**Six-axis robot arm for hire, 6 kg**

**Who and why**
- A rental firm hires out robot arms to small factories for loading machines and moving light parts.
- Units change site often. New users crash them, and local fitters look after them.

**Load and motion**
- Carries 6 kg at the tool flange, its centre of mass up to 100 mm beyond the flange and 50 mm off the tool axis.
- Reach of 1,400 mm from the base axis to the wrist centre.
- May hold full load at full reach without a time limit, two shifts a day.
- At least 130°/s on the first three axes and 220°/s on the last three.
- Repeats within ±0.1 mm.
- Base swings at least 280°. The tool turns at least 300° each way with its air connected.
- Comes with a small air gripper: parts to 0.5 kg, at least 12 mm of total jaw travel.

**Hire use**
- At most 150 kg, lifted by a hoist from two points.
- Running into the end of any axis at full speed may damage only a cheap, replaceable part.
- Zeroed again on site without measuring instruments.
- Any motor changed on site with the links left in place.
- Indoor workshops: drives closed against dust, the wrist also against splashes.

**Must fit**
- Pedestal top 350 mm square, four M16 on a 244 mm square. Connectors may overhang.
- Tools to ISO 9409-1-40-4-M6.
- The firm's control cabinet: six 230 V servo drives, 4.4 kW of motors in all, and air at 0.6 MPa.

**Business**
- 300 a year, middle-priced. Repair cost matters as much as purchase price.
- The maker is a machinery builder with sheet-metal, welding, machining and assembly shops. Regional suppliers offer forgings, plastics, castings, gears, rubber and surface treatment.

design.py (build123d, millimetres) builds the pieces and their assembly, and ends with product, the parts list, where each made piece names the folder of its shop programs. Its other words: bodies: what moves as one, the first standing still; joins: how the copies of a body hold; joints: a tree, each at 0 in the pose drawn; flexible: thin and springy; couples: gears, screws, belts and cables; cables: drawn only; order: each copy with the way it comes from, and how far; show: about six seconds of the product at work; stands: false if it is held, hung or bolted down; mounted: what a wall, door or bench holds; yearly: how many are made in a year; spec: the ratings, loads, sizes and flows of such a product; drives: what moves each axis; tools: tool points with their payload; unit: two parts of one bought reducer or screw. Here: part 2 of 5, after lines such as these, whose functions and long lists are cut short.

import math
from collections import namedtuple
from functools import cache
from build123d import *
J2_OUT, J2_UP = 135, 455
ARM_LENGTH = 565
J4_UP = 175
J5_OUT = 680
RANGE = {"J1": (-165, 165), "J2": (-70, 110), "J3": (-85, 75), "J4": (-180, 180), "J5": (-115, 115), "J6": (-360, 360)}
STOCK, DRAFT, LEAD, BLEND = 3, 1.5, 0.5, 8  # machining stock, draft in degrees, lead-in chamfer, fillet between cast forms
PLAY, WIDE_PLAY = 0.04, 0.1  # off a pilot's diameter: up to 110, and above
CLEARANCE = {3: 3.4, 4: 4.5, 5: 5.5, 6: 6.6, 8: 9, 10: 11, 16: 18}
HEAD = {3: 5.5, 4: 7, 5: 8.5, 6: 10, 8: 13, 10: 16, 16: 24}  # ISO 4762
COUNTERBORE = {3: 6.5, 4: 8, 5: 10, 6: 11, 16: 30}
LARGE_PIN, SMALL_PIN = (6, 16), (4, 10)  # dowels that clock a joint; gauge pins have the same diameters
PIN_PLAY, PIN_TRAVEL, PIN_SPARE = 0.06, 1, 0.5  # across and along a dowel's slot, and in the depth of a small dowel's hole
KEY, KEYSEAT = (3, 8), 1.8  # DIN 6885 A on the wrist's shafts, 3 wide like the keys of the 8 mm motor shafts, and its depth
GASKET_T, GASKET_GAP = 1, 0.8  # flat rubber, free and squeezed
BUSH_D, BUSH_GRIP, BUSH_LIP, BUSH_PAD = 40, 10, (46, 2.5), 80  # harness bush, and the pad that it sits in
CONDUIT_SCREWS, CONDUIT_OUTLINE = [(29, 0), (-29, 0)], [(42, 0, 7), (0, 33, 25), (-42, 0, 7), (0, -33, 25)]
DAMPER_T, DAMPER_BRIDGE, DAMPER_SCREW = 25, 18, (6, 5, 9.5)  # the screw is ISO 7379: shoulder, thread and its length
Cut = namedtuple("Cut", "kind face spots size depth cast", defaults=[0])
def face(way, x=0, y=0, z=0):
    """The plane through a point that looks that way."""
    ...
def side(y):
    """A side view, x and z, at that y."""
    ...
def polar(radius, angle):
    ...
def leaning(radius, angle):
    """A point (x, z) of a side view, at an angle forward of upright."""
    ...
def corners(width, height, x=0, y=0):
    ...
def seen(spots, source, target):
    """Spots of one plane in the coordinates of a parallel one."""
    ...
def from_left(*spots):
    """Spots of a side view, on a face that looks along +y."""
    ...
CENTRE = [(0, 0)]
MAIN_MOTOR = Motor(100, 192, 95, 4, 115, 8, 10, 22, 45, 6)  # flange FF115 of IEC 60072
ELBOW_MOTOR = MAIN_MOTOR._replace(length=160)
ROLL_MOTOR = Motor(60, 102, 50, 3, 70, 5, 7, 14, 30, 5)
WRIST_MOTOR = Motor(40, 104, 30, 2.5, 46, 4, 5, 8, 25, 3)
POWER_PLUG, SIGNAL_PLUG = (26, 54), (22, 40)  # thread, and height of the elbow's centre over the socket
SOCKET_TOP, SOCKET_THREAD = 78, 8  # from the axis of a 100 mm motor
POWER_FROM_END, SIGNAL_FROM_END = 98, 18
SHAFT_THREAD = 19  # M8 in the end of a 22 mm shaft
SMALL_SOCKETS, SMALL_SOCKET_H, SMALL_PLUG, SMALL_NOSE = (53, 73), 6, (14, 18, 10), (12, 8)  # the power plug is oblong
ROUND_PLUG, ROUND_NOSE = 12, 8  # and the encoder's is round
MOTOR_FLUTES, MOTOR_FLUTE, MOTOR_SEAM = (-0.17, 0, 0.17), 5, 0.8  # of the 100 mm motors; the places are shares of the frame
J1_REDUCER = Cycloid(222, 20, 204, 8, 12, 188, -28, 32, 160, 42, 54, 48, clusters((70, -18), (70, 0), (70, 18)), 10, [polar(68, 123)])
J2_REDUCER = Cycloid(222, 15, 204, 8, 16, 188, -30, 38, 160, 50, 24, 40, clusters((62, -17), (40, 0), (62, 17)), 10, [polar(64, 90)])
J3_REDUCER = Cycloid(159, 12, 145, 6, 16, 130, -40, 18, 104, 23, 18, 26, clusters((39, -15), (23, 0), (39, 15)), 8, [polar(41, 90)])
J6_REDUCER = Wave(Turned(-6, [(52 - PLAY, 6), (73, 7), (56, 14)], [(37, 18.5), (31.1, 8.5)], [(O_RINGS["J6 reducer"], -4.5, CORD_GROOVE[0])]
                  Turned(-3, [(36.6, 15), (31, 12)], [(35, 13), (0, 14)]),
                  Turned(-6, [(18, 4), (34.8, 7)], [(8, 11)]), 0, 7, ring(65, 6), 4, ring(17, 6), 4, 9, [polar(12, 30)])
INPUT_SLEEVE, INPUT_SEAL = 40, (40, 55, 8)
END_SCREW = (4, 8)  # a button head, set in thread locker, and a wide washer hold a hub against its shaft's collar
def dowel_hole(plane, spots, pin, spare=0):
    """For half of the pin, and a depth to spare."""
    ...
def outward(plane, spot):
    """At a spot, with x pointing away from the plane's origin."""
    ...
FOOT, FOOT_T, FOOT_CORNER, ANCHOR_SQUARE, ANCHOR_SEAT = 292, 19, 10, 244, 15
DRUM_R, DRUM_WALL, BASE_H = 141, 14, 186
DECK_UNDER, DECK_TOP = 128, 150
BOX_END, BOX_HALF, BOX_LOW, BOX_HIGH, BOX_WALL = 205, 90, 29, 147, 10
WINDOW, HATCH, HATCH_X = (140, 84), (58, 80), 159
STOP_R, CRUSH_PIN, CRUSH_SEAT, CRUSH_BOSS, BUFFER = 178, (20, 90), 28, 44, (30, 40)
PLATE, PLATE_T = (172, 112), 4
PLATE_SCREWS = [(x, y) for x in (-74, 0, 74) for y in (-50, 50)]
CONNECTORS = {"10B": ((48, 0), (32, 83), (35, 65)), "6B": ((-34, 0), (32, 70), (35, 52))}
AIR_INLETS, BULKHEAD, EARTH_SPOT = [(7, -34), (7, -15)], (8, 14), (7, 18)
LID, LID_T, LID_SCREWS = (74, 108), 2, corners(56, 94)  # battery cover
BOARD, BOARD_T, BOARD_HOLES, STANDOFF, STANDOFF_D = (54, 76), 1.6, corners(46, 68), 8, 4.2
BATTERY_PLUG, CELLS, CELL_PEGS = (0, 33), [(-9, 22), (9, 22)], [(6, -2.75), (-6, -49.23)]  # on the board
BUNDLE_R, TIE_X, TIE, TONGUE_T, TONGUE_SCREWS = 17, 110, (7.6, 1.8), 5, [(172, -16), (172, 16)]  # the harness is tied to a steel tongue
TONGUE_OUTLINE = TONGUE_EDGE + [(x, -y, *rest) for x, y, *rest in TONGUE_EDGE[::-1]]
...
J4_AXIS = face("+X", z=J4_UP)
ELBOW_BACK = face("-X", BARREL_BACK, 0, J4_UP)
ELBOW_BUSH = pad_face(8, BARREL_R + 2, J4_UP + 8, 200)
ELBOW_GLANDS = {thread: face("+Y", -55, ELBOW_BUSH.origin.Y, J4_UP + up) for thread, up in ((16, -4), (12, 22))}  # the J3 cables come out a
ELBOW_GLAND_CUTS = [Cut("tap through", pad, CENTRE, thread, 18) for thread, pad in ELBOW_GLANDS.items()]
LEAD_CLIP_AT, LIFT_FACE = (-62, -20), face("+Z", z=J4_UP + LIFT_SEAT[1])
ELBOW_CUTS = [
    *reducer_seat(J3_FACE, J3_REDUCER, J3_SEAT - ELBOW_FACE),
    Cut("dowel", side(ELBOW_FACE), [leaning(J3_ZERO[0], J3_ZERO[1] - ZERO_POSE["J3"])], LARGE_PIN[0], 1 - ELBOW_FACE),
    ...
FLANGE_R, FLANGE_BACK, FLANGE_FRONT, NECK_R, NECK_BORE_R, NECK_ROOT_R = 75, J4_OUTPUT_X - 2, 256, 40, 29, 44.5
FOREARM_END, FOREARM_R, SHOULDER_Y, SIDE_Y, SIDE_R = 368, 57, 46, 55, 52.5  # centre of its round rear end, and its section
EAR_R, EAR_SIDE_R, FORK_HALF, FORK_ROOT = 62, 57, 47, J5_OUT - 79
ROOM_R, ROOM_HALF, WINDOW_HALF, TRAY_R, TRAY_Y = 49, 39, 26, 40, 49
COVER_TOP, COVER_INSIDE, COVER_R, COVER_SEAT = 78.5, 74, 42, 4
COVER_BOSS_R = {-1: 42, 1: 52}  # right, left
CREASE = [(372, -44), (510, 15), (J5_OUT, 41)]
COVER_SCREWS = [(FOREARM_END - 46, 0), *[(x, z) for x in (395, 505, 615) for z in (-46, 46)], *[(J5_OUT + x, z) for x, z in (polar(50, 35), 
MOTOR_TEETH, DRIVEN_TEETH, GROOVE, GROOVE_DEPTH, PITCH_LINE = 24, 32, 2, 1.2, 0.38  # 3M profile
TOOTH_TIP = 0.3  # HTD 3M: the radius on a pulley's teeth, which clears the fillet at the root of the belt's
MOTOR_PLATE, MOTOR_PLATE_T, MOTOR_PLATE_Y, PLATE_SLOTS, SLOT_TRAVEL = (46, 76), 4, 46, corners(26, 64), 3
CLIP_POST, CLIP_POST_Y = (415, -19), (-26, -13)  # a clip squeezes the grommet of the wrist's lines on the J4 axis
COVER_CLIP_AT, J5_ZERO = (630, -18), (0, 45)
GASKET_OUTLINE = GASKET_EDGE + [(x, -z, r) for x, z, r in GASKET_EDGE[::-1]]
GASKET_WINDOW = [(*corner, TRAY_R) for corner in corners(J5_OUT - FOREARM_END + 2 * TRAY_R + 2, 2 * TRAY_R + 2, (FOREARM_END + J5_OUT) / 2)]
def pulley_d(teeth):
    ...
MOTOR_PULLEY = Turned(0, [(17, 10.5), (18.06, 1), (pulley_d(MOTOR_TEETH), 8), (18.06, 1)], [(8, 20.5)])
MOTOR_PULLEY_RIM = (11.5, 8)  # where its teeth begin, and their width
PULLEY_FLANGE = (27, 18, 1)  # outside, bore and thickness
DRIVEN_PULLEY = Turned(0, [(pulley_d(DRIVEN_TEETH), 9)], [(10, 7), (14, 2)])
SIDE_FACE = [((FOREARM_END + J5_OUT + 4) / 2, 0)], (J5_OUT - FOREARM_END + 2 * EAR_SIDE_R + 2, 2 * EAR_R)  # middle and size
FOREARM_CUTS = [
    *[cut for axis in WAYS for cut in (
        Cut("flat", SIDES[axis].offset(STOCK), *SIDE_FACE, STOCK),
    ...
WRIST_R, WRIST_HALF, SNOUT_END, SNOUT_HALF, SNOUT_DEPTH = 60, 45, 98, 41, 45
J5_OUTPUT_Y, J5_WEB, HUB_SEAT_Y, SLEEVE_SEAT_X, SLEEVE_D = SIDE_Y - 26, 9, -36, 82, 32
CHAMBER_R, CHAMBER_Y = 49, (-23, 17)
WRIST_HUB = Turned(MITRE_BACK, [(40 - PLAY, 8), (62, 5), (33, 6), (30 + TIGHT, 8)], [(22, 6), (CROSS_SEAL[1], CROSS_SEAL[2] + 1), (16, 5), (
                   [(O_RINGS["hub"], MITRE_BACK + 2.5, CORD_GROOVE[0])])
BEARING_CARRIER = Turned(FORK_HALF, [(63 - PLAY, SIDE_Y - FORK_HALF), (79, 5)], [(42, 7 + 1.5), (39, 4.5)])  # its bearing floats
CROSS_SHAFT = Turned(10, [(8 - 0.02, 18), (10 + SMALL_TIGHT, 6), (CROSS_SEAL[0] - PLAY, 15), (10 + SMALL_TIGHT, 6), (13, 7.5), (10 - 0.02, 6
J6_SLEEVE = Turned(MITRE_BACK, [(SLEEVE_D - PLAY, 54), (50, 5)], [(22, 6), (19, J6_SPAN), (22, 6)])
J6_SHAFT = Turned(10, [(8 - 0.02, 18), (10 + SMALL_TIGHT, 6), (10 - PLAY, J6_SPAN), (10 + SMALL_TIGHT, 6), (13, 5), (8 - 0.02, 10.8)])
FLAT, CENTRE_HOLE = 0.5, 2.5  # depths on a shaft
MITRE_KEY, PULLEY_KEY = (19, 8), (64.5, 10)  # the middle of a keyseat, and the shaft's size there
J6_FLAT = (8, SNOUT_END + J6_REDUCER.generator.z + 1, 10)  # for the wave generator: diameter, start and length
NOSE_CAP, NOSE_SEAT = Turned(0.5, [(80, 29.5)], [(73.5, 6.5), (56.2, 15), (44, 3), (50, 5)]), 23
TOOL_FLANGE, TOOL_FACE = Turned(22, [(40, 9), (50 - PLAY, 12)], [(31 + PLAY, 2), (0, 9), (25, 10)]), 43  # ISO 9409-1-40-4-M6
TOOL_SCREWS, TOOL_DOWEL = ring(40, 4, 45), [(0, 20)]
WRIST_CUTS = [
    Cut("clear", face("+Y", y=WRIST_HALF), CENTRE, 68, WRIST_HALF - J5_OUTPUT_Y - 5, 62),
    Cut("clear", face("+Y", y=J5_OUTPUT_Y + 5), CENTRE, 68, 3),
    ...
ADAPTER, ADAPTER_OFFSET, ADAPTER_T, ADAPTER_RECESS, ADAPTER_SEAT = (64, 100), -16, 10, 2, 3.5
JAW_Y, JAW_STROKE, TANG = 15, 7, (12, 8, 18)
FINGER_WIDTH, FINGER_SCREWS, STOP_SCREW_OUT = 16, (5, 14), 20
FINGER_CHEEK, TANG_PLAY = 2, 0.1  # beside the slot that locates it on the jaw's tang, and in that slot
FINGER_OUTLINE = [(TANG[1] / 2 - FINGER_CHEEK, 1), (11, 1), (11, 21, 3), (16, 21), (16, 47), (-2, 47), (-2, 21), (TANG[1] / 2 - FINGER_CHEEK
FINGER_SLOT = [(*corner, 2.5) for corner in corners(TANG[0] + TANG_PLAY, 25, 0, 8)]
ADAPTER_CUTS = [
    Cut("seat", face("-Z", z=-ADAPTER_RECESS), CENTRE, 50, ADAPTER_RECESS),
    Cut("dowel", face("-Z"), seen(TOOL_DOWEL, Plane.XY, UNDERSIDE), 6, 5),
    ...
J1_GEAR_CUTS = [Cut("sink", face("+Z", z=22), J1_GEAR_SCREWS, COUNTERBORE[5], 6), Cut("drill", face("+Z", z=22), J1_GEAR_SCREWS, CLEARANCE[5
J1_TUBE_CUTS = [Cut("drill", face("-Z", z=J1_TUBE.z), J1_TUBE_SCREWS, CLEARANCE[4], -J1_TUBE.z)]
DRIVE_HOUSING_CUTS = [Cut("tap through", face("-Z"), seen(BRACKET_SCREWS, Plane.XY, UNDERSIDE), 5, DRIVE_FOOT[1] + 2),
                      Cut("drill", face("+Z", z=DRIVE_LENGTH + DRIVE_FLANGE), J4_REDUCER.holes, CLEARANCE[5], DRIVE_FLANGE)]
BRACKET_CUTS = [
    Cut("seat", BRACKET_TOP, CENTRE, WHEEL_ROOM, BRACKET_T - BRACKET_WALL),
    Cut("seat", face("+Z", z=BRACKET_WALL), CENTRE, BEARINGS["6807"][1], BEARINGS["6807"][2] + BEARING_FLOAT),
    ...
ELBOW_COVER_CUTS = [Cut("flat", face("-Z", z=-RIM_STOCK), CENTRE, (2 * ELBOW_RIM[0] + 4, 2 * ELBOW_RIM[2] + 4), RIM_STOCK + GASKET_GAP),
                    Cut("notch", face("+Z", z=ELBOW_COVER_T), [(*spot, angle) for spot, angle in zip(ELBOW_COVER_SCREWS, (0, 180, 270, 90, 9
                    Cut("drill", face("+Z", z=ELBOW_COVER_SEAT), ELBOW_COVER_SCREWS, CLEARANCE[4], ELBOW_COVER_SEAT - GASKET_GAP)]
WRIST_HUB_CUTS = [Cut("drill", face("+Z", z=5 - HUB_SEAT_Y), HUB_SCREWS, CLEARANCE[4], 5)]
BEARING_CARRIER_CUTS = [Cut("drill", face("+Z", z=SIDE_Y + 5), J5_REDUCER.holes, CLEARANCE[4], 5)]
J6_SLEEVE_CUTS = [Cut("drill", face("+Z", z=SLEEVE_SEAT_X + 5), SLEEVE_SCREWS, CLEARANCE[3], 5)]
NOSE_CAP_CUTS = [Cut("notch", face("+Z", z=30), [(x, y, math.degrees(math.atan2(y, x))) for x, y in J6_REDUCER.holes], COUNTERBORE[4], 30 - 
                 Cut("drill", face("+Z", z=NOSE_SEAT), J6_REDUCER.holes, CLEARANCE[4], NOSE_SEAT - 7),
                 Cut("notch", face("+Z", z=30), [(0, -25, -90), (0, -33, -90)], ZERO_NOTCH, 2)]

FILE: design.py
TOOL_FLANGE_CUTS = [Cut("sink", face("+Z", z=TOOL_FACE), J6_REDUCER.taps, 7.5, 10), Cut("drill", face("+Z", z=TOOL_FACE - 10), J6_REDUCER.taps, CLEARANCE[4], 9),
                    Cut("tap", face("+Z", z=TOOL_FACE), TOOL_SCREWS, 6, 8), Cut("dowel", face("+Z", z=TOOL_FACE), TOOL_DOWEL, 6, 6),
                    dowel_hole(face("-Z", z=24), seen(J6_REDUCER.dowel, Plane.XY, UNDERSIDE), SMALL_PIN, PIN_SPARE),
                    Cut("notch", face("-Z", z=31), [(0, 25, 90)], ZERO_NOTCH, 5)]
FINGER_CUTS = [Cut("drill", face("+Y", y=FINGER_OUTLINE[1][0]), [(0, -z) for z in FINGER_SCREWS], CLEARANCE[4], 7)]
# set screws: thread, height, and the radii between which the hole runs
SET_SCREWS = {"J1 pinion": (5, 10, 11, 17), "J4 pinion": (4, 5, 7, 13), "Motor pulley": (3, 5, 4, 8.5), "Mitre gear": (3, -23, 4, 9)}


def damper_cuts(stop):
    return [Cut("drill", face("+Z", z=DAMPER_T), damper_screws(stop), CLEARANCE[DAMPER_SCREW[0]], DAMPER_T)]


def cover_cuts(hand):
    top = face("+Y" if hand > 0 else "-Y", y=hand * COVER_TOP)
    rim = face("-Y" if hand > 0 else "+Y", y=hand * (SIDE_Y - RIM_STOCK))
    return [Cut("flat", rim, *SIDE_FACE, RIM_STOCK + GASKET_GAP),
            Cut("notch", top, [(x, y, math.degrees(math.atan2(y, x - min(max(x, FOREARM_END), J5_OUT)))) for x, y in COVER_SCREWS], COUNTERBORE[4], COVER_TOP - SIDE_Y - COVER_SEAT),
            Cut("drill", top.offset(SIDE_Y + COVER_SEAT - COVER_TOP), COVER_SCREWS, CLEARANCE[4], COVER_SEAT - GASKET_GAP),
            *[Cut("tap through", top, from_left(COVER_CLIP_AT), 4, COVER_TOP - COVER_INSIDE)] * (hand > 0)]


# ================================================================ sketches and features
UP, DOWN = (Align.CENTER, Align.CENTER, Align.MIN), (Align.CENTER, Align.CENTER, Align.MAX)


def outline(plane, points):
    """A closed sketch through points; a third number rounds that corner."""
    area = sum(a[0] * b[1] - a[1] * b[0] for a, b in zip(points, [*points[1:], points[0]]))
    with BuildSketch() as sketch:
        Polygon(*[point[:2] for point in points][::1 if area > 0 else -1], align=None)
        for point in points:
            if len(point) > 2:
                fillet(sketch.vertices().sort_by_distance((*point[:2], 0))[0], point[2])
    return plane * sketch.sketch


def rounded(plane, width, height, radius, x=0, y=0):
    return outline(plane, [(*corner, radius) for corner in corners(width, height, x, y)])


def stadium(plane, start, end, radius):
    with BuildSketch(plane) as sketch, Locations(((start + end) / 2, 0)):
        SlotCenterToCenter(end - start, 2 * radius)
    return sketch.sketch


def keyhole(plane, radius, half, reach, corner):
    """A circle with a tab along y."""
    with BuildSketch() as sketch:
        Circle(radius)
        Rectangle(2 * half, reach, align=(Align.CENTER, Align.MIN))
        fillet(sketch.vertices().group_by(Axis.Y)[-2], KEYHOLE_BLEND)
        fillet(sketch.vertices().group_by(Axis.Y)[-1], corner)
    return plane * sketch.sketch


def spin(points, plane=Plane.XY, mode=Mode.ADD):
    """Revolves a half section of (radius, height) about the plane's normal."""
    return revolve(outline(Plane(plane.origin, plane.x_dir, -plane.y_dir), points), Axis(plane.origin, plane.z_dir), mode=mode)


def drafted(sketch, right, left, draft=DRAFT, mode=Mode.ADD):
    """Extrudes a side view from the parting to both sides, with draft."""
    for amount, way in ((right, -1), (left, 1)):
        if amount:
            extrude(sketch, amount, dir=(0, way, 0), taper=draft, mode=mode)


def contour(steps, z, inward=False, edge=LEAD):
    """The (radius, z) line of a row of steps, with each outside corner chamfered."""
    line, way = [], 1 if inward else -1
    for k, (d, length) in enumerate(steps):
        near = [steps[n][0] if 0 <= n < len(steps) else d + 20 * way for n in (k - 1, k + 1)]
        low, high = [min(edge, length / 5) if d and (other - d) * way > 3 * edge else 0 for other in near]
        line += [(d / 2 + way * low, z)] * bool(low) + [(d / 2, z + low), (d / 2, z + length - high)] + [(d / 2 + way * high, z + length)] * bool(high)
        z += length
    return line


def height(piece):
    return sum(length for _, length in piece.outside)


def turn(piece):
    """The body of a turned piece, from its steps."""
    inside = contour(piece.inside or [(0, height(piece))], piece.z, inward=True)
    spin(contour(piece.outside, piece.z) + inside[::-1])
    widest = max(d for d, _ in piece.outside)
    for d, z, width in piece.grooves:
        spin([(d / 2, z), (widest, z), (widest, z + width), (d / 2, z + width)], mode=Mode.SUBTRACT)


def machine(cuts):
    """Faces, pockets, seats and holes."""
    for cut in cuts:
        if cut.kind in ("flat", "pocket"):
            extrude(rounded(cut.face, *cut.size, 6 if cut.kind == "pocket" else 0.5, *cut.spots[0]), -cut.depth, mode=Mode.SUBTRACT)
        elif cut.kind == "notch":  # open toward the angle that each spot gives
            for x, y, angle in cut.spots:
                extrude(stadium(Plane(cut.face.location * Pos(x, y) * Rot(0, 0, angle)), 0, 2 * cut.size, cut.size / 2), -cut.depth, mode=Mode.SUBTRACT)
        elif cut.kind == "slot":
            for spot in cut.spots:
                extrude(stadium(outward(cut.face, spot), -PIN_TRAVEL / 2, PIN_TRAVEL / 2, cut.size / 2), -cut.depth, mode=Mode.SUBTRACT)
        elif cut.kind == "back face":
            spin([(cut.cast / 2, 0), (cut.size / 2, 0), (cut.size / 2, -cut.depth), (cut.cast / 2, -cut.depth)], cut.face, Mode.SUBTRACT)
        elif cut.kind == "seat":
            r = cut.size / 2
            spin([(0, 0), (r + LEAD, 0), (r, -LEAD), (r, -cut.depth), (0, -cut.depth)], cut.face, Mode.SUBTRACT)
        else:
            with Locations(cut.face), Locations(*cut.spots):
                Cylinder(cut.size / 2, cut.depth, align=DOWN, mode=Mode.SUBTRACT)


def holes(plane, spots, d, depth):
    machine([Cut("drill", plane, spots, d, depth)])


def set_screw_hole(name):
    d, z, inner, outer = SET_SCREWS[name]
    holes(face("-X", -outer, 0, z), CENTRE, d, outer - inner + 1.5)


def tooth_gaps(gear, backlash=0.08):
    """What the hob takes out of a blank: involute flanks at 20 degrees."""
    pitch, angle = gear.module * gear.teeth / 2, math.radians(20)

    def flank(radius):
        roll = math.acos(min(1, pitch * math.cos(angle) / radius))
        return math.degrees(math.pi / 2 / gear.teeth + math.tan(angle) - angle - math.tan(roll) + roll - backlash / 2 / pitch)

    radii, step = [pitch - 1.25 * gear.module, pitch, pitch + 1.1 * gear.module], 360 / gear.teeth
    with BuildSketch() as gap:
        with BuildLine():
            left = ThreePointArc(*[polar(r, flank(r)) for r in radii])
            right = ThreePointArc(*[polar(r, step - flank(r)) for r in radii[::-1]])
            Line(left @ 1, right @ 0)
            Line(right @ 1, left @ 0)
        make_face()
    return Sketch([Pos(0, 0, gear.z) * Rot(0, 0, k * step) * gap.face() for k in range(gear.teeth)])


def hob(gear):
    extrude(tooth_gaps(gear), gear.width, dir=(0, 0, 1), mode=Mode.SUBTRACT)


def keyway_top(shaft, key):
    return shaft / 2 + key / 2 - 0.2


def keyway(shaft, key, z, length):
    """DIN 6885, in a hub."""
    with Locations((keyway_top(shaft, key) / 2, 0, z)):
        Box(keyway_top(shaft, key), key, length, align=UP, mode=Mode.SUBTRACT)


def keyseat(z, d):
    """The floor of a key's seat in a shaft; its x runs along the shaft."""
    return Plane((d / 2 - KEYSEAT, 0, z), x_dir=(0, 0, 1), z_dir=(1, 0, 0))


def key_outline(plane):
    return stadium(plane, (KEY[0] - KEY[1]) / 2, (KEY[1] - KEY[0]) / 2, KEY[0] / 2)


def flat(d, z, length):
    with Locations((d / 2 - FLAT + 2, 0, z)):
        Box(4, d, length, align=UP, mode=Mode.SUBTRACT)


def pulley_outline(teeth):
    with BuildSketch() as rim:
        Circle(pulley_d(teeth) / 2)
        with PolarLocations(pulley_d(teeth) / 2 - GROOVE_DEPTH + GROOVE / 2, teeth):
            Circle(GROOVE / 2, mode=Mode.SUBTRACT)
        fillet(rim.vertices(), TOOTH_TIP)
    return rim.sketch


def belt_grooves(teeth, z, width):
    with BuildSketch(Plane.XY.offset(z)) as grooves:
        Circle(pulley_d(teeth) / 2 + 1)
        add(pulley_outline(teeth), mode=Mode.SUBTRACT)
    extrude(grooves.sketch, width, mode=Mode.SUBTRACT)


def egg(z, front, back, right, left):
    """A level section of the turret; both halves lean in from the parting."""
    middle, half, lean, angles = (front - back) / 2, (front + back) / 2, math.tan(math.radians(DRAFT)), [22.5 * k for k in range(9)]

    def side_of(reach):
        points = [Vector(middle + half * x, reach * y, z) for x, y in (polar(1, angle) for angle in angles)]
        ways = [Vector(-half * y - 2 * lean * abs(reach * x), reach * x, 0).normalized() * half for x, y in (polar(1, angle) for angle in angles)]
        return Edge.make_spline(points, ways, parameters=[math.radians(angle) for angle in angles], scale=False)
    return Face(Wire([side_of(left), side_of(-right)]))


def stop_lug(points, angle, way):
    """A lug of (radius, angle) behind its face, which stands at that angle forward of upright."""
    return [(*leaning(radius, angle + way * behind), *corner) for radius, behind, *corner in points]


def both_hands(points):
    """An outline from its right half."""
    return points + [(-x, *rest) for x, *rest in points[::-1]]


def horn_outline(stop):
    return both_hands(stop_lug([(stop.inner, 0, 1), (stop.outer, 0, 5)], stop.horn, 1))


def damper_outline(stop):
    """A block on each side of the horn, and the bridge that joins them round its end."""
    points = stop_lug([(stop.outer, 0, 5), (stop.inner, 0, 1), (stop.inner, stop.block, 1), (stop.outer, stop.block, 1), (stop.outer + 2, 6, 6)], stop.horn, 1)
    return both_hands(points + [(points[0][0] + 4, stop.outer + DAMPER_BRIDGE, 8)])


def arm_outline(inset=0):
    """The lower arm from the side: two bosses, a hollow arc in front and a full one behind."""
    def centre(low, high):
        z = (low ** 2 - high ** 2 + ARM_LENGTH ** 2) / (2 * ARM_LENGTH)
        return Vector(math.sqrt(low ** 2 - z ** 2), z)

    front, back = centre(ARM_FRONT_R + ARM_LOW_R, ARM_FRONT_R + ARM_TOP_R), centre(ARM_BACK_R - ARM_LOW_R, ARM_BACK_R - ARM_TOP_R)
    top, low_r, top_r = Vector(0, ARM_LENGTH), ARM_LOW_R - inset, ARM_TOP_R - inset
    a, b, c, d = front.normalized() * low_r, top + (front - top).normalized() * top_r, top - (back - top).normalized() * top_r, -back.normalized() * low_r
    with BuildSketch(side(ARM_PARTING)) as sketch:
        with BuildLine():
            RadiusArc(a, b, ARM_FRONT_R + inset)
            ThreePointArc(b, top + (0, top_r), c)
            RadiusArc(c, d, inset - ARM_BACK_R)
            ThreePointArc(d, (0, -low_r), a)
        make_face()
    return sketch.sketch


def elbow_outline():
    """The J3 boss and the web that flares from it into the barrel."""
    with BuildSketch(side(0)) as sketch:
        with BuildLine():
            boss = CenterArc((0, 0), ELBOW_R, 152, 203)
            front = TangentArc(boss @ 1, WEB_FRONT, tangent=boss % 1)
            back = TangentArc(boss @ 0, WEB_BACK, tangent=-(boss % 0))
            Polyline(front @ 1, (WEB_FRONT[0], J4_UP), (WEB_BACK[0], J4_UP), back @ 1)
        make_face()
    return sketch.sketch


# ================================================================ castings: a skin, the room that the core leaves, and the machining
@cache
def base_skin():
    with BuildPart() as skin:
        drafted(outline(side(0), corners(FOOT + 3, FOOT_T + 5.6, 0, (FOOT_T - 5.6) / 2)), FOOT / 2, FOOT / 2, 1)
        extrude(rounded(Plane.XY.offset(-10), FOOT + 4, FOOT + 1, FOOT_CORNER + 8), 40, mode=Mode.INTERSECT)
        Cylinder(DRUM_R, BASE_H, align=UP)
        box = [(60, 5), (FOOT / 2 - 2, 5), (FOOT / 2 - 2, BOX_LOW, 4), (BOX_END + 4, BOX_LOW), (BOX_END + 4, BOX_HIGH), (60, BOX_HIGH)]
        drafted(outline(side(0), box), BOX_HALF, BOX_HALF, 1)
        drafted(rounded(HATCH_FACE.offset(-4), *LID, 6), 0, 6)
    return skin.part


@cache
def base_room():
    wall, bore, end = DRUM_R - DRUM_WALL, J1_REDUCER.pilot / 2 - STOCK, BOX_END - 13
    with BuildPart() as room:
        spin([(0, -10), (wall, -10), (wall, DECK_UNDER, 8), (bore, DECK_UNDER), (bore, DECK_TOP + STOCK), (wall, DECK_TOP + STOCK, 6), (wall, BASE_H + 5), (0, BASE_H + 5)])
        extrude(rounded(face("+X", 60, 0, (BOX_LOW + BOX_WALL + DECK_UNDER + 1) / 2), 2 * (BOX_HALF - BOX_WALL), DECK_UNDER + 1 - BOX_LOW - BOX_WALL, 8), end - 60)
        extrude(rounded(BOX_FACE.offset(-20), *WINDOW, 6), 30)
        extrude(rounded(HATCH_FACE.offset(-20), *HATCH, 3), 30)
        spin([(0, -CRUSH_SEAT - 7), (CRUSH_BOSS / 2, -CRUSH_SEAT - 7, 5), (CRUSH_BOSS / 2, 0), (0, 0)], face("+Z", STOP_R, 0, BOX_HIGH), Mode.SUBTRACT)
    return room.part


def make_base():
    with BuildPart() as base:
        add(base_skin())
        add(base_room(), mode=Mode.SUBTRACT)
        machine(BASE_CUTS)
    return base.part


def shoulder_section():
    return [(0, SHOULDER_FACE), (SHOULDER_R - 0.6, SHOULDER_FACE, 3), (SHOULDER_R, 0), (SHOULDER_R - 0.5, 13, 8), (106, 30, 30), (82, J2_MOTOR_Y + STOCK), (0, J2_MOTOR_Y + STOCK)]


def scoop(wall=0):
    """Leaves room for the boss of the lower arm."""
    spin([(0, SHOULDER_FACE + 2 + wall), (SCOOP_R + wall, SHOULDER_FACE + 2 + wall), (SCOOP_R + 5 + wall, -200), (0, -200)], J2_AXIS, Mode.SUBTRACT)


@cache
def shoulder():
    """The ring, with a stop lug for each end of J2."""
    with BuildPart() as part:
        spin(shoulder_section(), J2_AXIS)
        for end, way in zip(RANGE["J2"], (-1, 1)):
            drafted(outline(face("-Y", J2_OUT, 0, J2_UP), stop_lug(J2_STOP_LUG, stop_face(J2_STOP, end, way), way)), -J2_STOP_Y, 0)
    return part.part


@cache
def turret_skin():
    with BuildPart() as skin:
        loft([egg(*row) for row in TURRET_ROWS])
        scoop()
        spin([(0, STOCK), (85, STOCK), (87, 80), (0, 80)], J2_MOTOR_FACE, Mode.SUBTRACT)
        add(shoulder())
        spin([(0, TURRET_UNDER - STOCK), (RIM_R, TURRET_UNDER - STOCK), (RIM_R, RIM_TOP, 5), *SKIRT, (0, SKIRT[-1][1])])
        low, high = LUG_Z
        drafted(outline(side(0), [(130, 195), (LUG_R, 195), (LUG_R, low), (LUG_END, low, 3), (LUG_END, high, 4), (130, high)]), LUG_HALF, LUG_HALF)
        drafted(rounded(side(-85), 40, 44, 10, *SIDE_PAD), -85 - SIDE_PAD_Y, 0)
        drafted(rounded(side(115), *J1_PORT_PAD), 0, J1_PORT_Y + STOCK - 115)
    return skin.part


@cache
def turret_bay():
    """The open bay of the J1 motor, and the flat roof beside it."""
    with BuildPart() as bay:
        drafted(outline(side(0), [(-150, BAY_FLOOR), (BAY_FRONT, BAY_FLOOR), (BAY_FRONT, 420), (-150, 420)]), 0, 175, 1)
        drafted(outline(side(0), [(-100, ROOF - 1.5), (BAY_FRONT, ROOF - 1.5), (BAY_FRONT, 420), (-100, 420)]), 100, 0, 1)
    return bay.part


@cache
def turret_room():
    with BuildPart() as room:
        loft([egg(*row) for row in TURRET_ROOM])
        scoop(10)
        extrude(outline(side(0), [(-150, BAY_FLOOR), (BAY_FRONT, BAY_FLOOR), (BAY_FRONT, 420), (-150, 420)]), 175, dir=(0, 1, 0))
        extrude(outline(side(0), [(-90, ROOF), (BAY_FRONT, ROOF), (BAY_FRONT, 420), (-90, 420)]), 95, dir=(0, -1, 0))
        with Locations((*HARNESS_AT, ROOF + 2)):
            Cylinder(BUSH_D / 2 + 2, 20, align=DOWN)
        add(shoulder(), mode=Mode.SUBTRACT)
        spin([(0, 200), (HUB_R, 200), (HUB_R, BAY_FLOOR, 5), (0, BAY_FLOOR)], mode=Mode.SUBTRACT)
        pilot = MAIN_MOTOR.pilot / 2 - STOCK
        spin([(0, -50), (J1_BOSS_R, -50), (J1_BOSS_R, STOCK), (0, STOCK)], J1_MOTOR_FACE, Mode.SUBTRACT)
        extrude(rounded(side(J1_PORT_Y), *J1_PORT_PAD), 40, mode=Mode.SUBTRACT)
        spin([(0, -7), (pilot, -7), (pilot, 2 * STOCK), (0, 2 * STOCK)], J1_MOTOR_FACE)
        gear_room = GEAR_ROOM / 2 - STOCK
        spin([(0, 180), (gear_room, 180), (gear_room, GEAR_ROOM_TOP - STOCK), (19, GEAR_ROOM_TOP - STOCK), (19, 260), (0, 260)])
    return room.part


def gear_case(reducer, mouth, wall, motor_face):
    """The cored room of a reducer and its input gear, about its axis."""
    bore = reducer.pilot / 2 - STOCK
    return [(0, mouth), (bore, mouth), (bore, wall, 3), (INPUT_SLEEVE / 2, wall), (INPUT_SLEEVE / 2, motor_face + 10), (0, motor_face + 10)]


def make_turret():
    with BuildPart() as turret:
        add(turret_skin())
        add(turret_room(), mode=Mode.SUBTRACT)
        spin(gear_case(J2_REDUCER, SHOULDER_FACE - 10, J2_WALL, J2_MOTOR_Y), J2_AXIS, Mode.SUBTRACT)
        machine(TURRET_CUTS + J1_PORTS + J1_GREASE_WAYS)
    return turret.part


@cache
def arm_body(wall=0):
    with BuildPart() as body:
        drafted(arm_outline(wall), 60, 0, ARM_BEVEL)
        drafted(arm_outline(wall), 0, 50)
        front_view = [(y + wall, *rest) for y, *rest in ARM_OUTER] + [(y - wall, *rest) for y, *rest in ARM_INNER]
        extrude(outline(Plane.YZ, front_view), 200, both=True, mode=Mode.INTERSECT)
        if not wall:
            fillet([edge for edge in body.edges() if edge.center().Y < ARM_OUTER[0][0] + 1 and edge.bounding_box().size.Z > 1], ARM_EDGE)
    return body.part


def j2_track(wall=0):
    inner, outer = J2_TRACK
    spin([(inner - wall, -wall, 3), (outer + wall, -wall, 3), (outer + wall + 1, 20), (inner - wall - 1, 20)], ARM_LOW_FACE, Mode.SUBTRACT)
    width, length, corner, *spot = J2_BAY
    drafted(rounded(STOPS["J2"][1].offset(-wall), width + 2 * wall, length + 2 * wall, corner + wall, *spot), 0, 25, -2 * DRAFT, Mode.SUBTRACT)

@cache
def arm_skin():
    with BuildPart() as skin:
        add(arm_body())
        for rows in (STOP_HUMP[:2], STOP_HUMP[1:]):  # one on each side of the parting
            for y, *half_axes in rows:
                with BuildSketch(side(y)), Locations(HUMP_AT):
                    Ellipse(*half_axes)
            loft()
        j2_track()
        plinth, rise = J3_PLINTH
        spin([(0, -rise - 1), (plinth / 2 + 2, -rise - 1), (plinth / 2, 0), (0, 0)], Plane(STOPS["J3"][1].location * Pos(0, J3_STOP.outer - 3)))
        for stop, seat in STOPS.values():
            drafted(outline(seat, horn_outline(stop)), 0, DAMPER_T)
        for pad, d in (*[(pad, BUSH_PAD) for pad in ARM_BUSHES], (ARM_EARTH, 20), (ARM_GLAND, 22)):
            spin([(0, -18), (d / 2 + 2, -18), (d / 2, STOCK), (0, STOCK)], pad)
        spin([(0, 0), (ARM_TOP_R - 5, 0), (ARM_TOP_R - 6, 2 * STOCK), (0, 2 * STOCK)], J3_OUTPUT)
        spin([(0, 2 * STOCK), (J2_NOSE_ROOM / 2 - 1, 2 * STOCK, 3), (J2_NOSE_ROOM / 2, 40), (0, 40)], J2_OUTPUT, Mode.SUBTRACT)
        for plane, recess in ((J2_HEADS, J2_RECESS), (J3_HEADS, J3_RECESS)):
            spin([(0, STOCK), (recess / 2, STOCK, 2), (recess / 2 + 1.5, 40), (0, 40)], plane, Mode.SUBTRACT)
    return skin.part


@cache
def arm_room():
    with BuildPart() as room:
        add(arm_body(ARM_WALL))
        extrude(outline(side(0), corners(300, 400, 0, 290)), 150, mode=Mode.INTERSECT)
        holes(side(-150), CENTRE, 2 * ARM_LOW_R + 2, 150)
        holes(side(-150), [(0, ARM_LENGTH)], 2 * ARM_TOP_R, 150)
        extrude(outline(side(0), corners(300, 400, 0, -140)), 150, mode=Mode.SUBTRACT)
        j2_track(ARM_WALL)
        for hole in ARM_HOLES:  # a boss behind each
            holes(hole.face, hole.spots, hole.size + 18, hole.depth + 8)
        for stop, seat in STOPS.values():  # a pillar ties each horn to the outer wall
            holes(seat, [(0, (stop.inner + stop.outer) / 2)], HORN_PILLAR, 70)
        for pad in ARM_BUSHES:
            spin([(0, -26), (BUSH_D / 2 - STOCK, -26), (BUSH_D / 2 - STOCK, 8), (0, 8)], pad)
    return room.part


def make_lower_arm():
    with BuildPart() as arm:
        add(arm_skin())
        add(arm_room(), mode=Mode.SUBTRACT)
        machine(ARM_CUTS + ARM_GLAND_CUTS)
    return arm.part


@cache
def elbow_skin():
    with BuildPart() as skin:
        drafted(elbow_outline(), -ELBOW_FACE, J3_MOTOR_Y - 1)
        fillet([edge for y in (ELBOW_FACE, J3_MOTOR_Y - 1) for edge in skin.edges().filter_by_position(Axis.Y, y - 0.1, y + 0.1).filter_by(GeomType.LINE, reverse=True)], WEB_EDGE)
        back, front = BARREL_BACK - STOCK, BARREL_FRONT
        spin([(0, back), (BARREL_R - 1, back), (BARREL_R + 1, COLLAR_X - 12, 10), (COLLAR_R, COLLAR_X, 10), (COLLAR_R, front), (0, front)], J4_AXIS)
        fillet(skin.edges(Select.NEW), BLEND)
        drafted(rounded(side(0), MOTOR_PAD, MOTOR_PAD, 16), 0, J3_MOTOR_Y + STOCK)
        spin([(0, -25), (BUSH_PAD / 2 + 2, -25), (BUSH_PAD / 2, STOCK), (0, STOCK)], ELBOW_BUSH)
        for thread, pad in ELBOW_GLANDS.items():
            spin([(0, -14), (thread / 2 + 7, -14), (thread / 2 + 6, STOCK), (0, STOCK)], pad)
        _, half, reach, corner = ELBOW_RIM
        extrude(outline(ELBOW_BACK.offset(STOCK), [(0, reach + 1), (-half, reach, corner), (-half, 40), (half, 40), (half, reach, corner)]), -40)
        up, down = [stop_face(J3_STOP, -end, way) for end, way in zip(RANGE["J3"], (1, -1))]
        drafted(outline(side(0), stop_lug(J3_STOP_LUG, up, 1)), -ELBOW_FACE, 0)
        drafted(outline(side(J3_NOTCH_Y), stop_lug(J3_STOP_NOTCH, down, -1)), 30, 0, -DRAFT, Mode.SUBTRACT)
        for spot in LIFT_SPOTS:
            spin([(0, -14), (LIFT_BOSS / 2 + 3, -14), (LIFT_BOSS / 2 - 1, STOCK), (0, STOCK + 0.5)], Plane(LIFT_FACE.location * Pos(*spot)))
    return skin.part


@cache
def elbow_room():
    mouth, bore, pilot = ELBOW_OPENING[0], BARREL_R - BARREL_WALL, J4_PILOT / 2 - STOCK
    with BuildPart() as room:
        spin([(0, BARREL_BACK - 10), (mouth, BARREL_BACK - 10), (mouth, BARREL_BACK + 14), (bore, BARREL_BACK + 20), (bore, J4_SEAT - 30), (pilot, J4_SEAT - 19),
              (pilot, J4_SEAT + STOCK), (69, J4_SEAT + STOCK), (69, BARREL_FRONT + 5), (0, BARREL_FRONT + 5)], J4_AXIS)
        extrude(outline(side(J3_MOTOR_Y - 9), ELBOW_ROOM), J3_MOTOR_Y - ELBOW_FACE - 18)
        extrude(keyhole(ELBOW_BACK.offset(10), *ELBOW_OPENING), -50)
        spin([(0, -26), (BUSH_D / 2 - STOCK, -26), (BUSH_D / 2 - STOCK, 8), (0, 8)], ELBOW_BUSH)
        holes(LIFT_FACE, LIFT_SPOTS[:1], LIFT_BOSS - 4, LIFT_SEAT[1] - LIFT_SEAT[0])
    return room.part


def make_elbow_housing():
    with BuildPart() as elbow:
        add(elbow_skin())
        add(elbow_room(), mode=Mode.SUBTRACT)
        spin(gear_case(J3_REDUCER, ELBOW_FACE - 10, J3_WALL, J3_MOTOR_Y), face("+Y"), Mode.SUBTRACT)
        machine(ELBOW_CUTS + ELBOW_GLAND_CUTS)
    return elbow.part


@cache
def elbow_cover_skin():
    with BuildPart() as skin:
        extrude(keyhole(Plane.XY.offset(-RIM_STOCK), *ELBOW_RIM), RIM_STOCK + ELBOW_COVER_T, taper=DRAFT)
        chamfer(skin.edges().group_by(Axis.Z)[-1], ELBOW_COVER_EDGE)
    return skin.part


@cache
def elbow_cover_room():
    with BuildPart() as room:
        extrude(keyhole(Plane.XY.offset(-5), *ELBOW_COVER_ROOM), 5 + ELBOW_COVER_T - ELBOW_COVER_WALL)
        fillet(room.edges().group_by(Axis.Z)[-1], 3)
    return room.part


def make_elbow_cover():
    with BuildPart() as cover:
        add(elbow_cover_skin())
        add(elbow_cover_room(), mode=Mode.SUBTRACT)
        machine(ELBOW_COVER_CUTS)
    return cover.part


@cache
def drive_skin():
    """A spool; its faces lean away from the parting."""
    (foot, foot_t), low, seat, top = DRIVE_FOOT, -DRIVE_SPIGOT - STOCK, DRIVE_LENGTH, DRIVE_LENGTH + DRIVE_FLANGE + STOCK
    spigot, waist, pilot, rim = WHEEL_ROOM / 2 + STOCK, DRIVE_WAIST / 2, J4_PILOT / 2 + STOCK, DRIVE_HOUSING.outside[-1][0] / 2 + STOCK
    with BuildPart() as skin:
        spin([(0, low), (spigot, low), (spigot, -STOCK - 1), (foot / 2, 0.5 - STOCK), (foot / 2, foot_t), (waist, foot_t + 2, 5), (waist, seat - J4_PILOT_H - 4, BLEND),
              (pilot, seat - J4_PILOT_H + 0.5), (pilot, seat - STOCK), (rim, seat - STOCK + 1), (rim, top), (0, top)])
        spin(corners(30, 60, DRIVE_TRIM / 2 + 15), face("+Z", y=-J4_CENTRES / 2), Mode.SUBTRACT)
    return skin.part


@cache
def drive_room():
    bore, mouth, floor = DRIVE_BORE / 2, DRIVE_HOUSING.inside[-1][0] / 2 - STOCK, DRIVE_LENGTH + STOCK
    with BuildPart() as room:
        spin([(0, -20), (bore, -20), (bore, floor), (mouth, floor), (mouth, floor + 20), (0, floor + 20)])
    return room.part


def make_j4_drive_housing():
    with BuildPart() as housing:
        turn(DRIVE_HOUSING)
        add(drive_skin(), mode=Mode.INTERSECT)
        add(drive_room(), mode=Mode.SUBTRACT)
        machine(DRIVE_HOUSING_CUTS)
    return housing.part


def flank(hand, rows, boss):
    """A long, round-ended flank through rows of (y, radius), and the cone of (y, radius) round the J5 axis."""
    loft([stadium(side(hand * y), FOREARM_END, J5_OUT - 6, radius) for y, radius in rows], ruled=True)
    spin([(0, boss[0][0]), *[(radius, y) for y, radius in boss], (0, boss[-1][0])], face("+Y" if hand > 0 else "-Y", J5_OUT))


@cache
def forearm_skin():
    top, slope = SIDE_Y + STOCK, (FOREARM_R - SIDE_R) / (SIDE_Y - SHOULDER_Y)
    with BuildPart() as skin:
        for hand in (-1, 1):
            flank(hand, [(0, FOREARM_R + 1.2), (SHOULDER_Y, FOREARM_R), (top, SIDE_R - slope * STOCK)], [(FORK_HALF, EAR_R), (top, EAR_SIDE_R - 2)])
        back = FLANGE_BACK - STOCK
        spin([(0, back), (FLANGE_R, back), (FLANGE_R, FLANGE_FRONT + 1.5), (NECK_ROOT_R, FLANGE_FRONT + 5), (NECK_R, 275, 30), (NECK_R + 8, 350), (0, 350)], face("+X"))
        fillet(skin.edges(Select.NEW), BLEND)
    return skin.part


@cache
def fork_gap():
    with BuildPart() as gap:
        extrude(outline(side(FORK_HALF), [(FORK_ROOT, -70), (J5_OUT + 70, -70), (J5_OUT + 70, 70), (FORK_ROOT, 70), (FORK_ROOT + 2, 0, 200)]), 2 * FORK_HALF)
        spin([(0, -65), (63 / 2 - STOCK, -65), (63 / 2 - STOCK, 65), (0, 65)], face("+Y", J5_OUT))
    return gap.part


@cache
def forearm_room():
    def channel(y, radius, end, corner):
        return outline(side(y), [(FOREARM_END - radius, -radius, radius - 1), (end, -radius, corner), (end, radius, corner), (FOREARM_END - radius, radius, radius - 1)])

    with BuildPart() as room:
        extrude(channel(ROOM_HALF, ROOM_R, FORK_ROOT - 6, 10), 2 * ROOM_HALF)
        extrude(channel(TRAY_Y, WINDOW_HALF, FORK_ROOT - 6.5, 2), 2 * TRAY_Y)
        for y in (-TRAY_Y, TRAY_Y + 15):
            extrude(channel(y, TRAY_R, FORK_ROOT - 4, 6), 15)
        spin([(0, FLANGE_BACK - 10), (10, FLANGE_BACK - 10), (10, J4_TUBE_X[1]), (NECK_BORE_R, J4_TUBE_X[1], 6), (NECK_BORE_R, 345), (0, 345)], face("+X"))
        (x, z), (far, near) = CLIP_POST, CLIP_POST_Y
        extrude(outline(side(near), [(x - 10, -ROOM_R - 1), (x + 10, -ROOM_R - 1), (x + 7, z + 7, 6), (x - 7, z + 7, 6)]), near - far, mode=Mode.SUBTRACT)
    return room.part


def make_forearm():
    with BuildPart() as forearm:
        add(forearm_skin())
        add([fork_gap(), forearm_room()], mode=Mode.SUBTRACT)
        machine(FOREARM_CUTS)
    return forearm.part


@cache
def cover_skin(hand):
    low = SIDE_Y - RIM_STOCK
    with BuildPart() as skin:
        flank(hand, [(low, SIDE_R + 0.5), (COVER_TOP, COVER_R - 0.5)], [(low, EAR_SIDE_R + 1), (COVER_TOP, COVER_BOSS_R[hand])])
        with BuildSketch(side(hand * (COVER_TOP - 0.8))):
            with BuildLine():
                crease = ThreePointArc(*CREASE)
                Polyline(crease @ 1, (J5_OUT, 70), (300, 70), (300, CREASE[0][1]), crease @ 0)
            make_face()
        extrude(amount=2, dir=(0, hand, 0), mode=Mode.SUBTRACT)
    return skin.part


@cache
def cover_room(hand):
    with BuildPart() as room:
        flank(hand, [(SIDE_Y - 5, TRAY_R + 0.5), (COVER_INSIDE - 2, COVER_R - 4), (COVER_INSIDE, COVER_R - 6)],
              [(SIDE_Y - 5, 44), (COVER_INSIDE - 2, 40), (COVER_INSIDE, 38)])
    return room.part


def forearm_cover(hand):
    with BuildPart() as cover:
        add(cover_skin(hand))
        add(cover_room(hand), mode=Mode.SUBTRACT)
        machine(cover_cuts(hand))
    return cover.part


def make_right_cover():
    return forearm_cover(-1)


def make_left_cover():
    return forearm_cover(1)


@cache
def wrist_skin():
    with BuildPart() as skin:
        drafted(outline(side(0), [(0, -SNOUT_DEPTH), (SNOUT_END + STOCK, -SNOUT_DEPTH), (SNOUT_END + STOCK, SNOUT_DEPTH), (0, SNOUT_DEPTH)]), SNOUT_HALF, SNOUT_HALF)
        fillet([edge for edge in skin.edges().filter_by(Axis.X) if abs(edge.center().Y) > SNOUT_HALF - 1], 4)
        spin([(0, -WRIST_HALF), (WRIST_R - 0.5, -WRIST_HALF, 1.5), (WRIST_R + 0.5, 0), (WRIST_R - 0.5, WRIST_HALF, 1.5), (0, WRIST_HALF)], face("+Y"))
        fillet(skin.edges(Select.NEW), 2)
        spin([(0, J5_OUTPUT_Y + 5), (31, J5_OUTPUT_Y + 5, 2), (31.5, 50), (0, 50)], face("+Y"), Mode.SUBTRACT)
    return skin.part


@cache
def wrist_room():
    low, high = CHAMBER_Y
    with BuildPart() as room:
        spin([(0, -50), (17, -50), (17, low), (CHAMBER_R, low, 6), (CHAMBER_R, high, 6), (0, high)], face("+Y"))
        spin([(0, 20), (SLEEVE_D / 2 - STOCK, 20), (SLEEVE_D / 2 - STOCK, SNOUT_END + 10), (0, SNOUT_END + 10)], face("+X"))
    return room.part


def make_wrist_body():
    with BuildPart() as wrist:
        add(wrist_skin())
        add(wrist_room(), mode=Mode.SUBTRACT)
        machine(WRIST_CUTS)
    return wrist.part


# ================================================================ turned and milled pieces
def make_j1_cable_tube():
    with BuildPart() as tube:
        turn(J1_TUBE)
        machine(J1_TUBE_CUTS)
    return tube.part


def make_j1_centre_gear():
    with BuildPart() as gear:
        turn(J1_GEAR_BLANK)
        hob(J1_WHEEL)
        machine(J1_GEAR_CUTS)
    return gear.part


def pinion(name, blank, teeth, motor):
    with BuildPart() as gear:
        turn(blank)
        hob(teeth)
        keyway(motor.shaft, motor.key, 0, height(blank))
        set_screw_hole(name)
    return gear.part


def make_j1_pinion():
    return pinion("J1 pinion", J1_PINION_BLANK, J1_PINION, MAIN_MOTOR)


def make_j4_pinion():
    return pinion("J4 pinion", J4_PINION_BLANK, J4_PINION, ROLL_MOTOR)


def make_j4_hollow_shaft():
    with BuildPart() as shaft:
        turn(J4_SHAFT)
        hob(J4_WHEEL)
        with Locations((0, 0, height(J4_SHAFT))):  # slots for the wave generator's dogs
            Box(50, *DOG_SLOT, align=DOWN, mode=Mode.SUBTRACT)
    return shaft.part


def make_j4_motor_bracket():
    with BuildPart() as bracket:
        extrude(outline(Plane.XY, BRACKET_OUTLINE), BRACKET_T)
        machine(BRACKET_CUTS)
    return bracket.part


def make_j4_cable_tube():
    d, wall = J4_TUBE
    with BuildPart() as tube:
        with BuildSketch():
            Circle(d / 2)
            Circle(d / 2 - wall, mode=Mode.SUBTRACT)
        extrude(amount=J4_TUBE_X[1] - J4_TUBE_X[0])
    return tube.part


def make_motor_pulley():
    with BuildPart() as pulley:
        turn(MOTOR_PULLEY)
        belt_grooves(MOTOR_TEETH, *MOTOR_PULLEY_RIM)
        keyway(WRIST_MOTOR.shaft, WRIST_MOTOR.key, 0, height(MOTOR_PULLEY))
        set_screw_hole("Motor pulley")
    return pulley.part


def make_pulley_flange():
    with BuildPart() as flange:
        Cylinder(PULLEY_FLANGE[0] / 2, PULLEY_FLANGE[2], align=UP)
        Hole(PULLEY_FLANGE[1] / 2)
    return flange.part


def make_driven_pulley():
    with BuildPart() as pulley:
        turn(DRIVEN_PULLEY)
        belt_grooves(DRIVEN_TEETH, 0, height(DRIVEN_PULLEY))
        keyway(PULLEY_KEY[1], KEY[0], 0, height(DRIVEN_PULLEY))
    return pulley.part


def make_wrist_hub():
    with BuildPart() as hub:
        turn(WRIST_HUB)
        machine(WRIST_HUB_CUTS)
    return hub.part


def make_bearing_carrier():
    with BuildPart() as carrier:
        turn(BEARING_CARRIER)
        machine(BEARING_CARRIER_CUTS)
    return carrier.part


def make_j6_sleeve():
    with BuildPart() as sleeve:
        turn(J6_SLEEVE)
        machine(J6_SLEEVE_CUTS)
    return sleeve.part


def shaft_end(shaft):
    return face("+Z", z=shaft.z + height(shaft))


def wrist_shaft(steps, keys):
    """A centre hole at the mitre gear's end, and a thread for the end screw at the other."""
    turn(steps)
    for seat in keys:
        extrude(key_outline(keyseat(*seat)), 2 * KEY[0], mode=Mode.SUBTRACT)
    spin([(0, steps.z), (CENTRE_HOLE * math.tan(math.radians(30)), steps.z), (0, steps.z + CENTRE_HOLE)], mode=Mode.SUBTRACT)
    holes(shaft_end(steps), CENTRE, *END_SCREW)


def make_cross_shaft():
    with BuildPart() as shaft:
        wrist_shaft(CROSS_SHAFT, [MITRE_KEY, PULLEY_KEY])
    return shaft.part


def make_j6_shaft():
    with BuildPart() as shaft:
        wrist_shaft(J6_SHAFT, [MITRE_KEY])
        flat(*J6_FLAT)
    return shaft.part


def damper(stop):
    """Polyurethane of 60 Shore D; it is replaced after a run-on."""
    with BuildPart() as block:
        extrude(outline(Plane.XY, damper_outline(stop)), DAMPER_T)
        machine(damper_cuts(stop))
    return block.part


def make_j2_damper(): return damper(J2_STOP)
def make_j3_damper(): return damper(J3_STOP)


def make_nose_cap():
    with BuildPart() as cap:
        turn(NOSE_CAP)
        machine(NOSE_CAP_CUTS)
    return cap.part


def make_tool_flange():
    with BuildPart() as flange:
        turn(TOOL_FLANGE)  # ISO 9409-1-40-4-M6
        machine(TOOL_FLANGE_CUTS)
    return flange.part


def adapter_outline():
    return [(*corner, 22) for corner in corners(*ADAPTER, 0, ADAPTER_OFFSET)]


def make_adapter_plate():
    with BuildPart() as plate:
        extrude(outline(Plane.XY.offset(-ADAPTER_RECESS), adapter_outline()), ADAPTER_T + ADAPTER_RECESS)
        machine(ADAPTER_CUTS)
    return plate.part


def make_finger():
    with BuildPart() as finger:
        extrude(outline(Plane.YZ, FINGER_OUTLINE), FINGER_WIDTH / 2, both=True)
        extrude(outline(side(TANG[1] / 2), FINGER_SLOT), 2 * FINGER_CHEEK + 1, mode=Mode.SUBTRACT)
        machine(FINGER_CUTS)
    return finger.part


# ================================================================ sheet pieces and the board
def connector_screws():
    return [spot for centre, pattern, _ in CONNECTORS.values() for spot in corners(*pattern, *centre)]


def make_connector_plate():
    top = Plane.XY.offset(PLATE_T)
    with BuildPart() as plate:
        extrude(rounded(Plane.XY, *PLATE, 4), PLATE_T)
        for centre, _, window in CONNECTORS.values():
            extrude(rounded(Plane.XY, *window, 2, *centre), PLATE_T, mode=Mode.SUBTRACT)
        holes(top, PLATE_SCREWS, CLEARANCE[5], PLATE_T)
        holes(top, connector_screws(), 4, PLATE_T)
        holes(top, AIR_INLETS, 10, PLATE_T)
        holes(top, [EARTH_SPOT], 5, PLATE_T)
    return plate.part


def make_battery_cover():
    with BuildPart() as cover:
        extrude(rounded(Plane.XY, *LID, 6), LID_T)
        holes(Plane.XY.offset(LID_T), LID_SCREWS, CLEARANCE[4], LID_T)
        holes(Plane.XY.offset(LID_T), BOARD_HOLES, STANDOFF_D, LID_T)
    return cover.part


def make_battery_board():
    with BuildPart() as board:
        extrude(rounded(Plane.XY, *BOARD, 2), BOARD_T)
        holes(Plane.XY.offset(BOARD_T), BOARD_HOLES, 3.2, BOARD_T)
        holes(Plane.XY.offset(BOARD_T), [(x + u, y + v) for x, y in CELLS for u, v in CELL_PEGS], 2.64, BOARD_T)
    return board.part


def make_harness_plate():
    top = Plane.XY.offset(HARNESS_PLATE_T)
    with BuildPart() as plate:
        extrude(outline(Plane.XY, HARNESS_OUTLINE), HARNESS_PLATE_T)
        holes(top, CENTRE, BUSH_D, HARNESS_PLATE_T)
        holes(top, HARNESS_SCREWS, CLEARANCE[5], HARNESS_PLATE_T)
        holes(top, CONDUIT_SCREWS, 5, HARNESS_PLATE_T)
    return plate.part


def frame_of(width, height, radius):
    return [(*corner, radius) for corner in corners(width, height)]


GASKETS = {"Panel gasket": (frame_of(*PLATE, 4), frame_of(*WINDOW, 6), PLATE_SCREWS, 5),
           "Hatch gasket": (frame_of(*LID, 6), frame_of(*HATCH, 3), LID_SCREWS, 4),
           "Cover gasket": (GASKET_OUTLINE, GASKET_WINDOW, COVER_SCREWS, 4)}  # edge, window, screws and their thread


def gasket(name):
    edge, window, spots, screw = GASKETS[name]
    with BuildPart() as sheet:
        extrude(outline(Plane.XY, edge), GASKET_T)
        extrude(outline(Plane.XY, window), GASKET_T, mode=Mode.SUBTRACT)
        holes(Plane.XY.offset(GASKET_T), spots, CLEARANCE[screw], GASKET_T)
    return sheet.part


def make_panel_gasket(): return gasket("Panel gasket")
def make_hatch_gasket(): return gasket("Hatch gasket")
def make_cover_gasket(): return gasket("Cover gasket")


def make_elbow_gasket():
    with BuildPart() as sheet:
        extrude(keyhole(Plane.XY, *ELBOW_RIM), GASKET_T)
        extrude(keyhole(Plane.XY, *ELBOW_OPENING), GASKET_T, mode=Mode.SUBTRACT)
        holes(Plane.XY.offset(GASKET_T), ELBOW_COVER_SCREWS, CLEARANCE[4], GASKET_T)
    return sheet.part


def make_harness_tongue():
    with BuildPart() as tongue:
        extrude(outline(Plane.XY, TONGUE_OUTLINE), TONGUE_T)
        holes(Plane.XY.offset(TONGUE_T), TONGUE_SCREWS, 5, TONGUE_T)
    return tongue.part


def make_motor_plate():
    top = Plane.XY.offset(MOTOR_PLATE_T)
    with BuildPart() as plate:
        with BuildSketch():
            RectangleRounded(*MOTOR_PLATE, 6)
            with Locations(*PLATE_SLOTS):  # the slots tension the belt
                SlotCenterToCenter(SLOT_TRAVEL, CLEARANCE[4], mode=Mode.SUBTRACT)
        extrude(amount=MOTOR_PLATE_T)
        holes(top, CENTRE, WRIST_MOTOR.pilot + 0.3, MOTOR_PLATE_T)
        holes(top, motor_holes(WRIST_MOTOR), 4, MOTOR_PLATE_T)
    return plate.part


# ================================================================ bought motors: the shaft points along z, the sockets along y
def motor_inside(motor):
    """Half the flat between the corner grooves, the bore's radius, the housing's back, and where winding and brake meet."""
    groove = round(motor.circle / 2 / math.sqrt(2) - HEAD[motor.screw] / 2 - 1.2)
    back = round(0.36 * motor.frame) - motor.length
    return groove, min(groove * 1.25, motor.frame / 2 - 5), back, round(0.68 * back)

def motor_sockets(motor):
    """(z, thread) of the power and the encoder socket."""
    if motor.frame < 100:
        return [(-z, 0) for z in SMALL_SOCKETS]
    return [(POWER_FROM_END - motor.length, POWER_PLUG[0]), (SIGNAL_FROM_END - motor.length, SIGNAL_PLUG[0])]


def socket(motor, z, thread):
    top = face("+Y", 0, 0, z)
    if thread:
        extrude(rounded(top.offset(38), thread + 10, thread + 8, 3), SOCKET_TOP - SOCKET_THREAD - 38)
        spin([(0, SOCKET_TOP - SOCKET_THREAD), (thread / 2, SOCKET_TOP - SOCKET_THREAD), (thread / 2, SOCKET_TOP), (0, SOCKET_TOP)], top)
    elif z == -SMALL_SOCKETS[0]:
        extrude(rounded(top.offset(motor.frame / 2), SMALL_PLUG[1], SMALL_PLUG[0], 1), SMALL_SOCKET_H)
        extrude(rounded(top.offset(motor.frame / 2 + 1), *SMALL_NOSE, 1), SMALL_SOCKET_H, mode=Mode.SUBTRACT)
    else:
        spin([(0, -4), (ROUND_PLUG / 2, -4), (ROUND_PLUG / 2, SMALL_SOCKET_H), (ROUND_NOSE / 2, SMALL_SOCKET_H), (ROUND_NOSE / 2, 1), (0, 1)], top.offset(motor.frame / 2))


def motor_stator(motor):
    groove, bore, back, split = motor_inside(motor)
    half, shaft = motor.frame / 2, motor.shaft / 2 + 1.55
    corner = [(half, groove, 1.5), (groove, groove, 0.05 * motor.frame), (groove, half, 1.5)]
    section = [(*tuple(Vector(x, y).rotate(Axis.Z, turn_by))[:2], r) for turn_by in (0, 90, 180, 270) for x, y, r in corner]
    with BuildPart() as stator:
        extrude(outline(Plane.XY.offset(-motor.flange), section), back + motor.flange)
        if motor.frame == 100:  # flutes along both flanks, and the seam where the brake's housing begins
            with Locations(*[(way * (half + MOTOR_FLUTE / 4), share * motor.frame, -motor.flange) for way in (-1, 1) for share in MOTOR_FLUTES]):
                Cylinder(MOTOR_FLUTE / 2, -split - motor.flange, align=DOWN, mode=Mode.SUBTRACT)
            extrude(outline(Plane.XY.offset(split), corners(2 * motor.frame, 2 * motor.frame)), -MOTOR_SEAM, mode=Mode.SUBTRACT)
            extrude(outline(Plane.XY.offset(split), [(x - math.copysign(MOTOR_SEAM, x), y - math.copysign(MOTOR_SEAM, y), r) for x, y, r in section]), -MOTOR_SEAM)
        extrude(rounded(Plane.XY, motor.frame, motor.frame, 0.09 * motor.frame), -motor.flange)
        Cylinder(motor.pilot / 2 - PLAY / 2, motor.pilot_h, align=UP)
        for z, thread in motor_sockets(motor):
            if z > back:
                socket(motor, z, thread)
        spin([(0, 5), (shaft, 5), (shaft, -motor.flange), (0.6 * bore, -motor.flange), (0.6 * bore, split), (bore, split), (bore, back + 4), (shaft, back + 4), (shaft, back), (0, back)], mode=Mode.SUBTRACT)
        holes(Plane.XY, motor_holes(motor), CLEARANCE[motor.screw], motor.flange)
    return stator.part


def motor_rotor(motor):
    _, bore, back, split = motor_inside(motor)
    r, journal, magnet, neck = motor.shaft / 2, motor.shaft / 2 + 1.5, 0.6 * bore - 0.4, motor.pilot_h + 1
    with BuildPart() as rotor:
        spin([(0, back - 6), (journal, back - 6), (journal, split + 0.1), (magnet, split + 0.1), (magnet, -motor.flange - 0.1), (journal, -motor.flange - 0.1),
              (journal, neck), (r - 0.005, neck), (r - 0.005, motor.shaft_l - LEAD), (r - LEAD, motor.shaft_l), (0, motor.shaft_l)])
        with Locations((keyway_top(motor.shaft, motor.key) - 0.3 - motor.key / 2, 0, neck + 3)):
            Box(motor.key, motor.key - 0.02, motor.shaft_l - neck - 6, align=UP)
        if motor.frame == 100:
            holes(Plane.XY.offset(motor.shaft_l), CENTRE, 8, SHAFT_THREAD)
    return rotor.part


def motor_brake(motor):
    _, bore, back, split = motor_inside(motor)
    with BuildPart() as brake:
        spin([(motor.shaft / 2 + 2, back + 4), (bore, back + 4), (bore, split - 3), (motor.shaft / 2 + 2, split - 3)])
    return brake.part


def motor_encoder(motor):
    back, r = motor_inside(motor)[2], 0.46 * motor.frame
    with BuildPart() as encoder:
        spin([(0, -motor.length), (r - 2, -motor.length, 0.07 * motor.frame), (r, back), (motor.shaft / 2 + 2, back), (motor.shaft / 2 + 2, back - 7), (0, back - 7)])
        for z, thread in motor_sockets(motor):
            if z < back:
                socket(motor, z, thread)
    return encoder.part


def make_main_motor_stator(): return motor_stator(MAIN_MOTOR)
def make_main_motor_rotor(): return motor_rotor(MAIN_MOTOR)
def make_main_motor_brake(): return motor_brake(MAIN_MOTOR)
def make_main_motor_encoder(): return motor_encoder(MAIN_MOTOR)
def make_elbow_motor_stator(): return motor_stator(ELBOW_MOTOR)
def make_elbow_motor_rotor(): return motor_rotor(ELBOW_MOTOR)
def make_elbow_motor_brake(): return motor_brake(ELBOW_MOTOR)
def make_elbow_motor_encoder(): return motor_encoder(ELBOW_MOTOR)
def make_roll_motor_stator(): return motor_stator(ROLL_MOTOR)
def make_roll_motor_rotor(): return motor_rotor(ROLL_MOTOR)
def make_roll_motor_brake(): return motor_brake(ROLL_MOTOR)
def make_roll_motor_encoder(): return motor_encoder(ROLL_MOTOR)
def make_wrist_motor_stator(): return motor_stator(WRIST_MOTOR)
def make_wrist_motor_rotor(): return motor_rotor(WRIST_MOTOR)
def make_wrist_motor_brake(): return motor_brake(WRIST_MOTOR)
def make_wrist_motor_encoder(): return motor_encoder(WRIST_MOTOR)
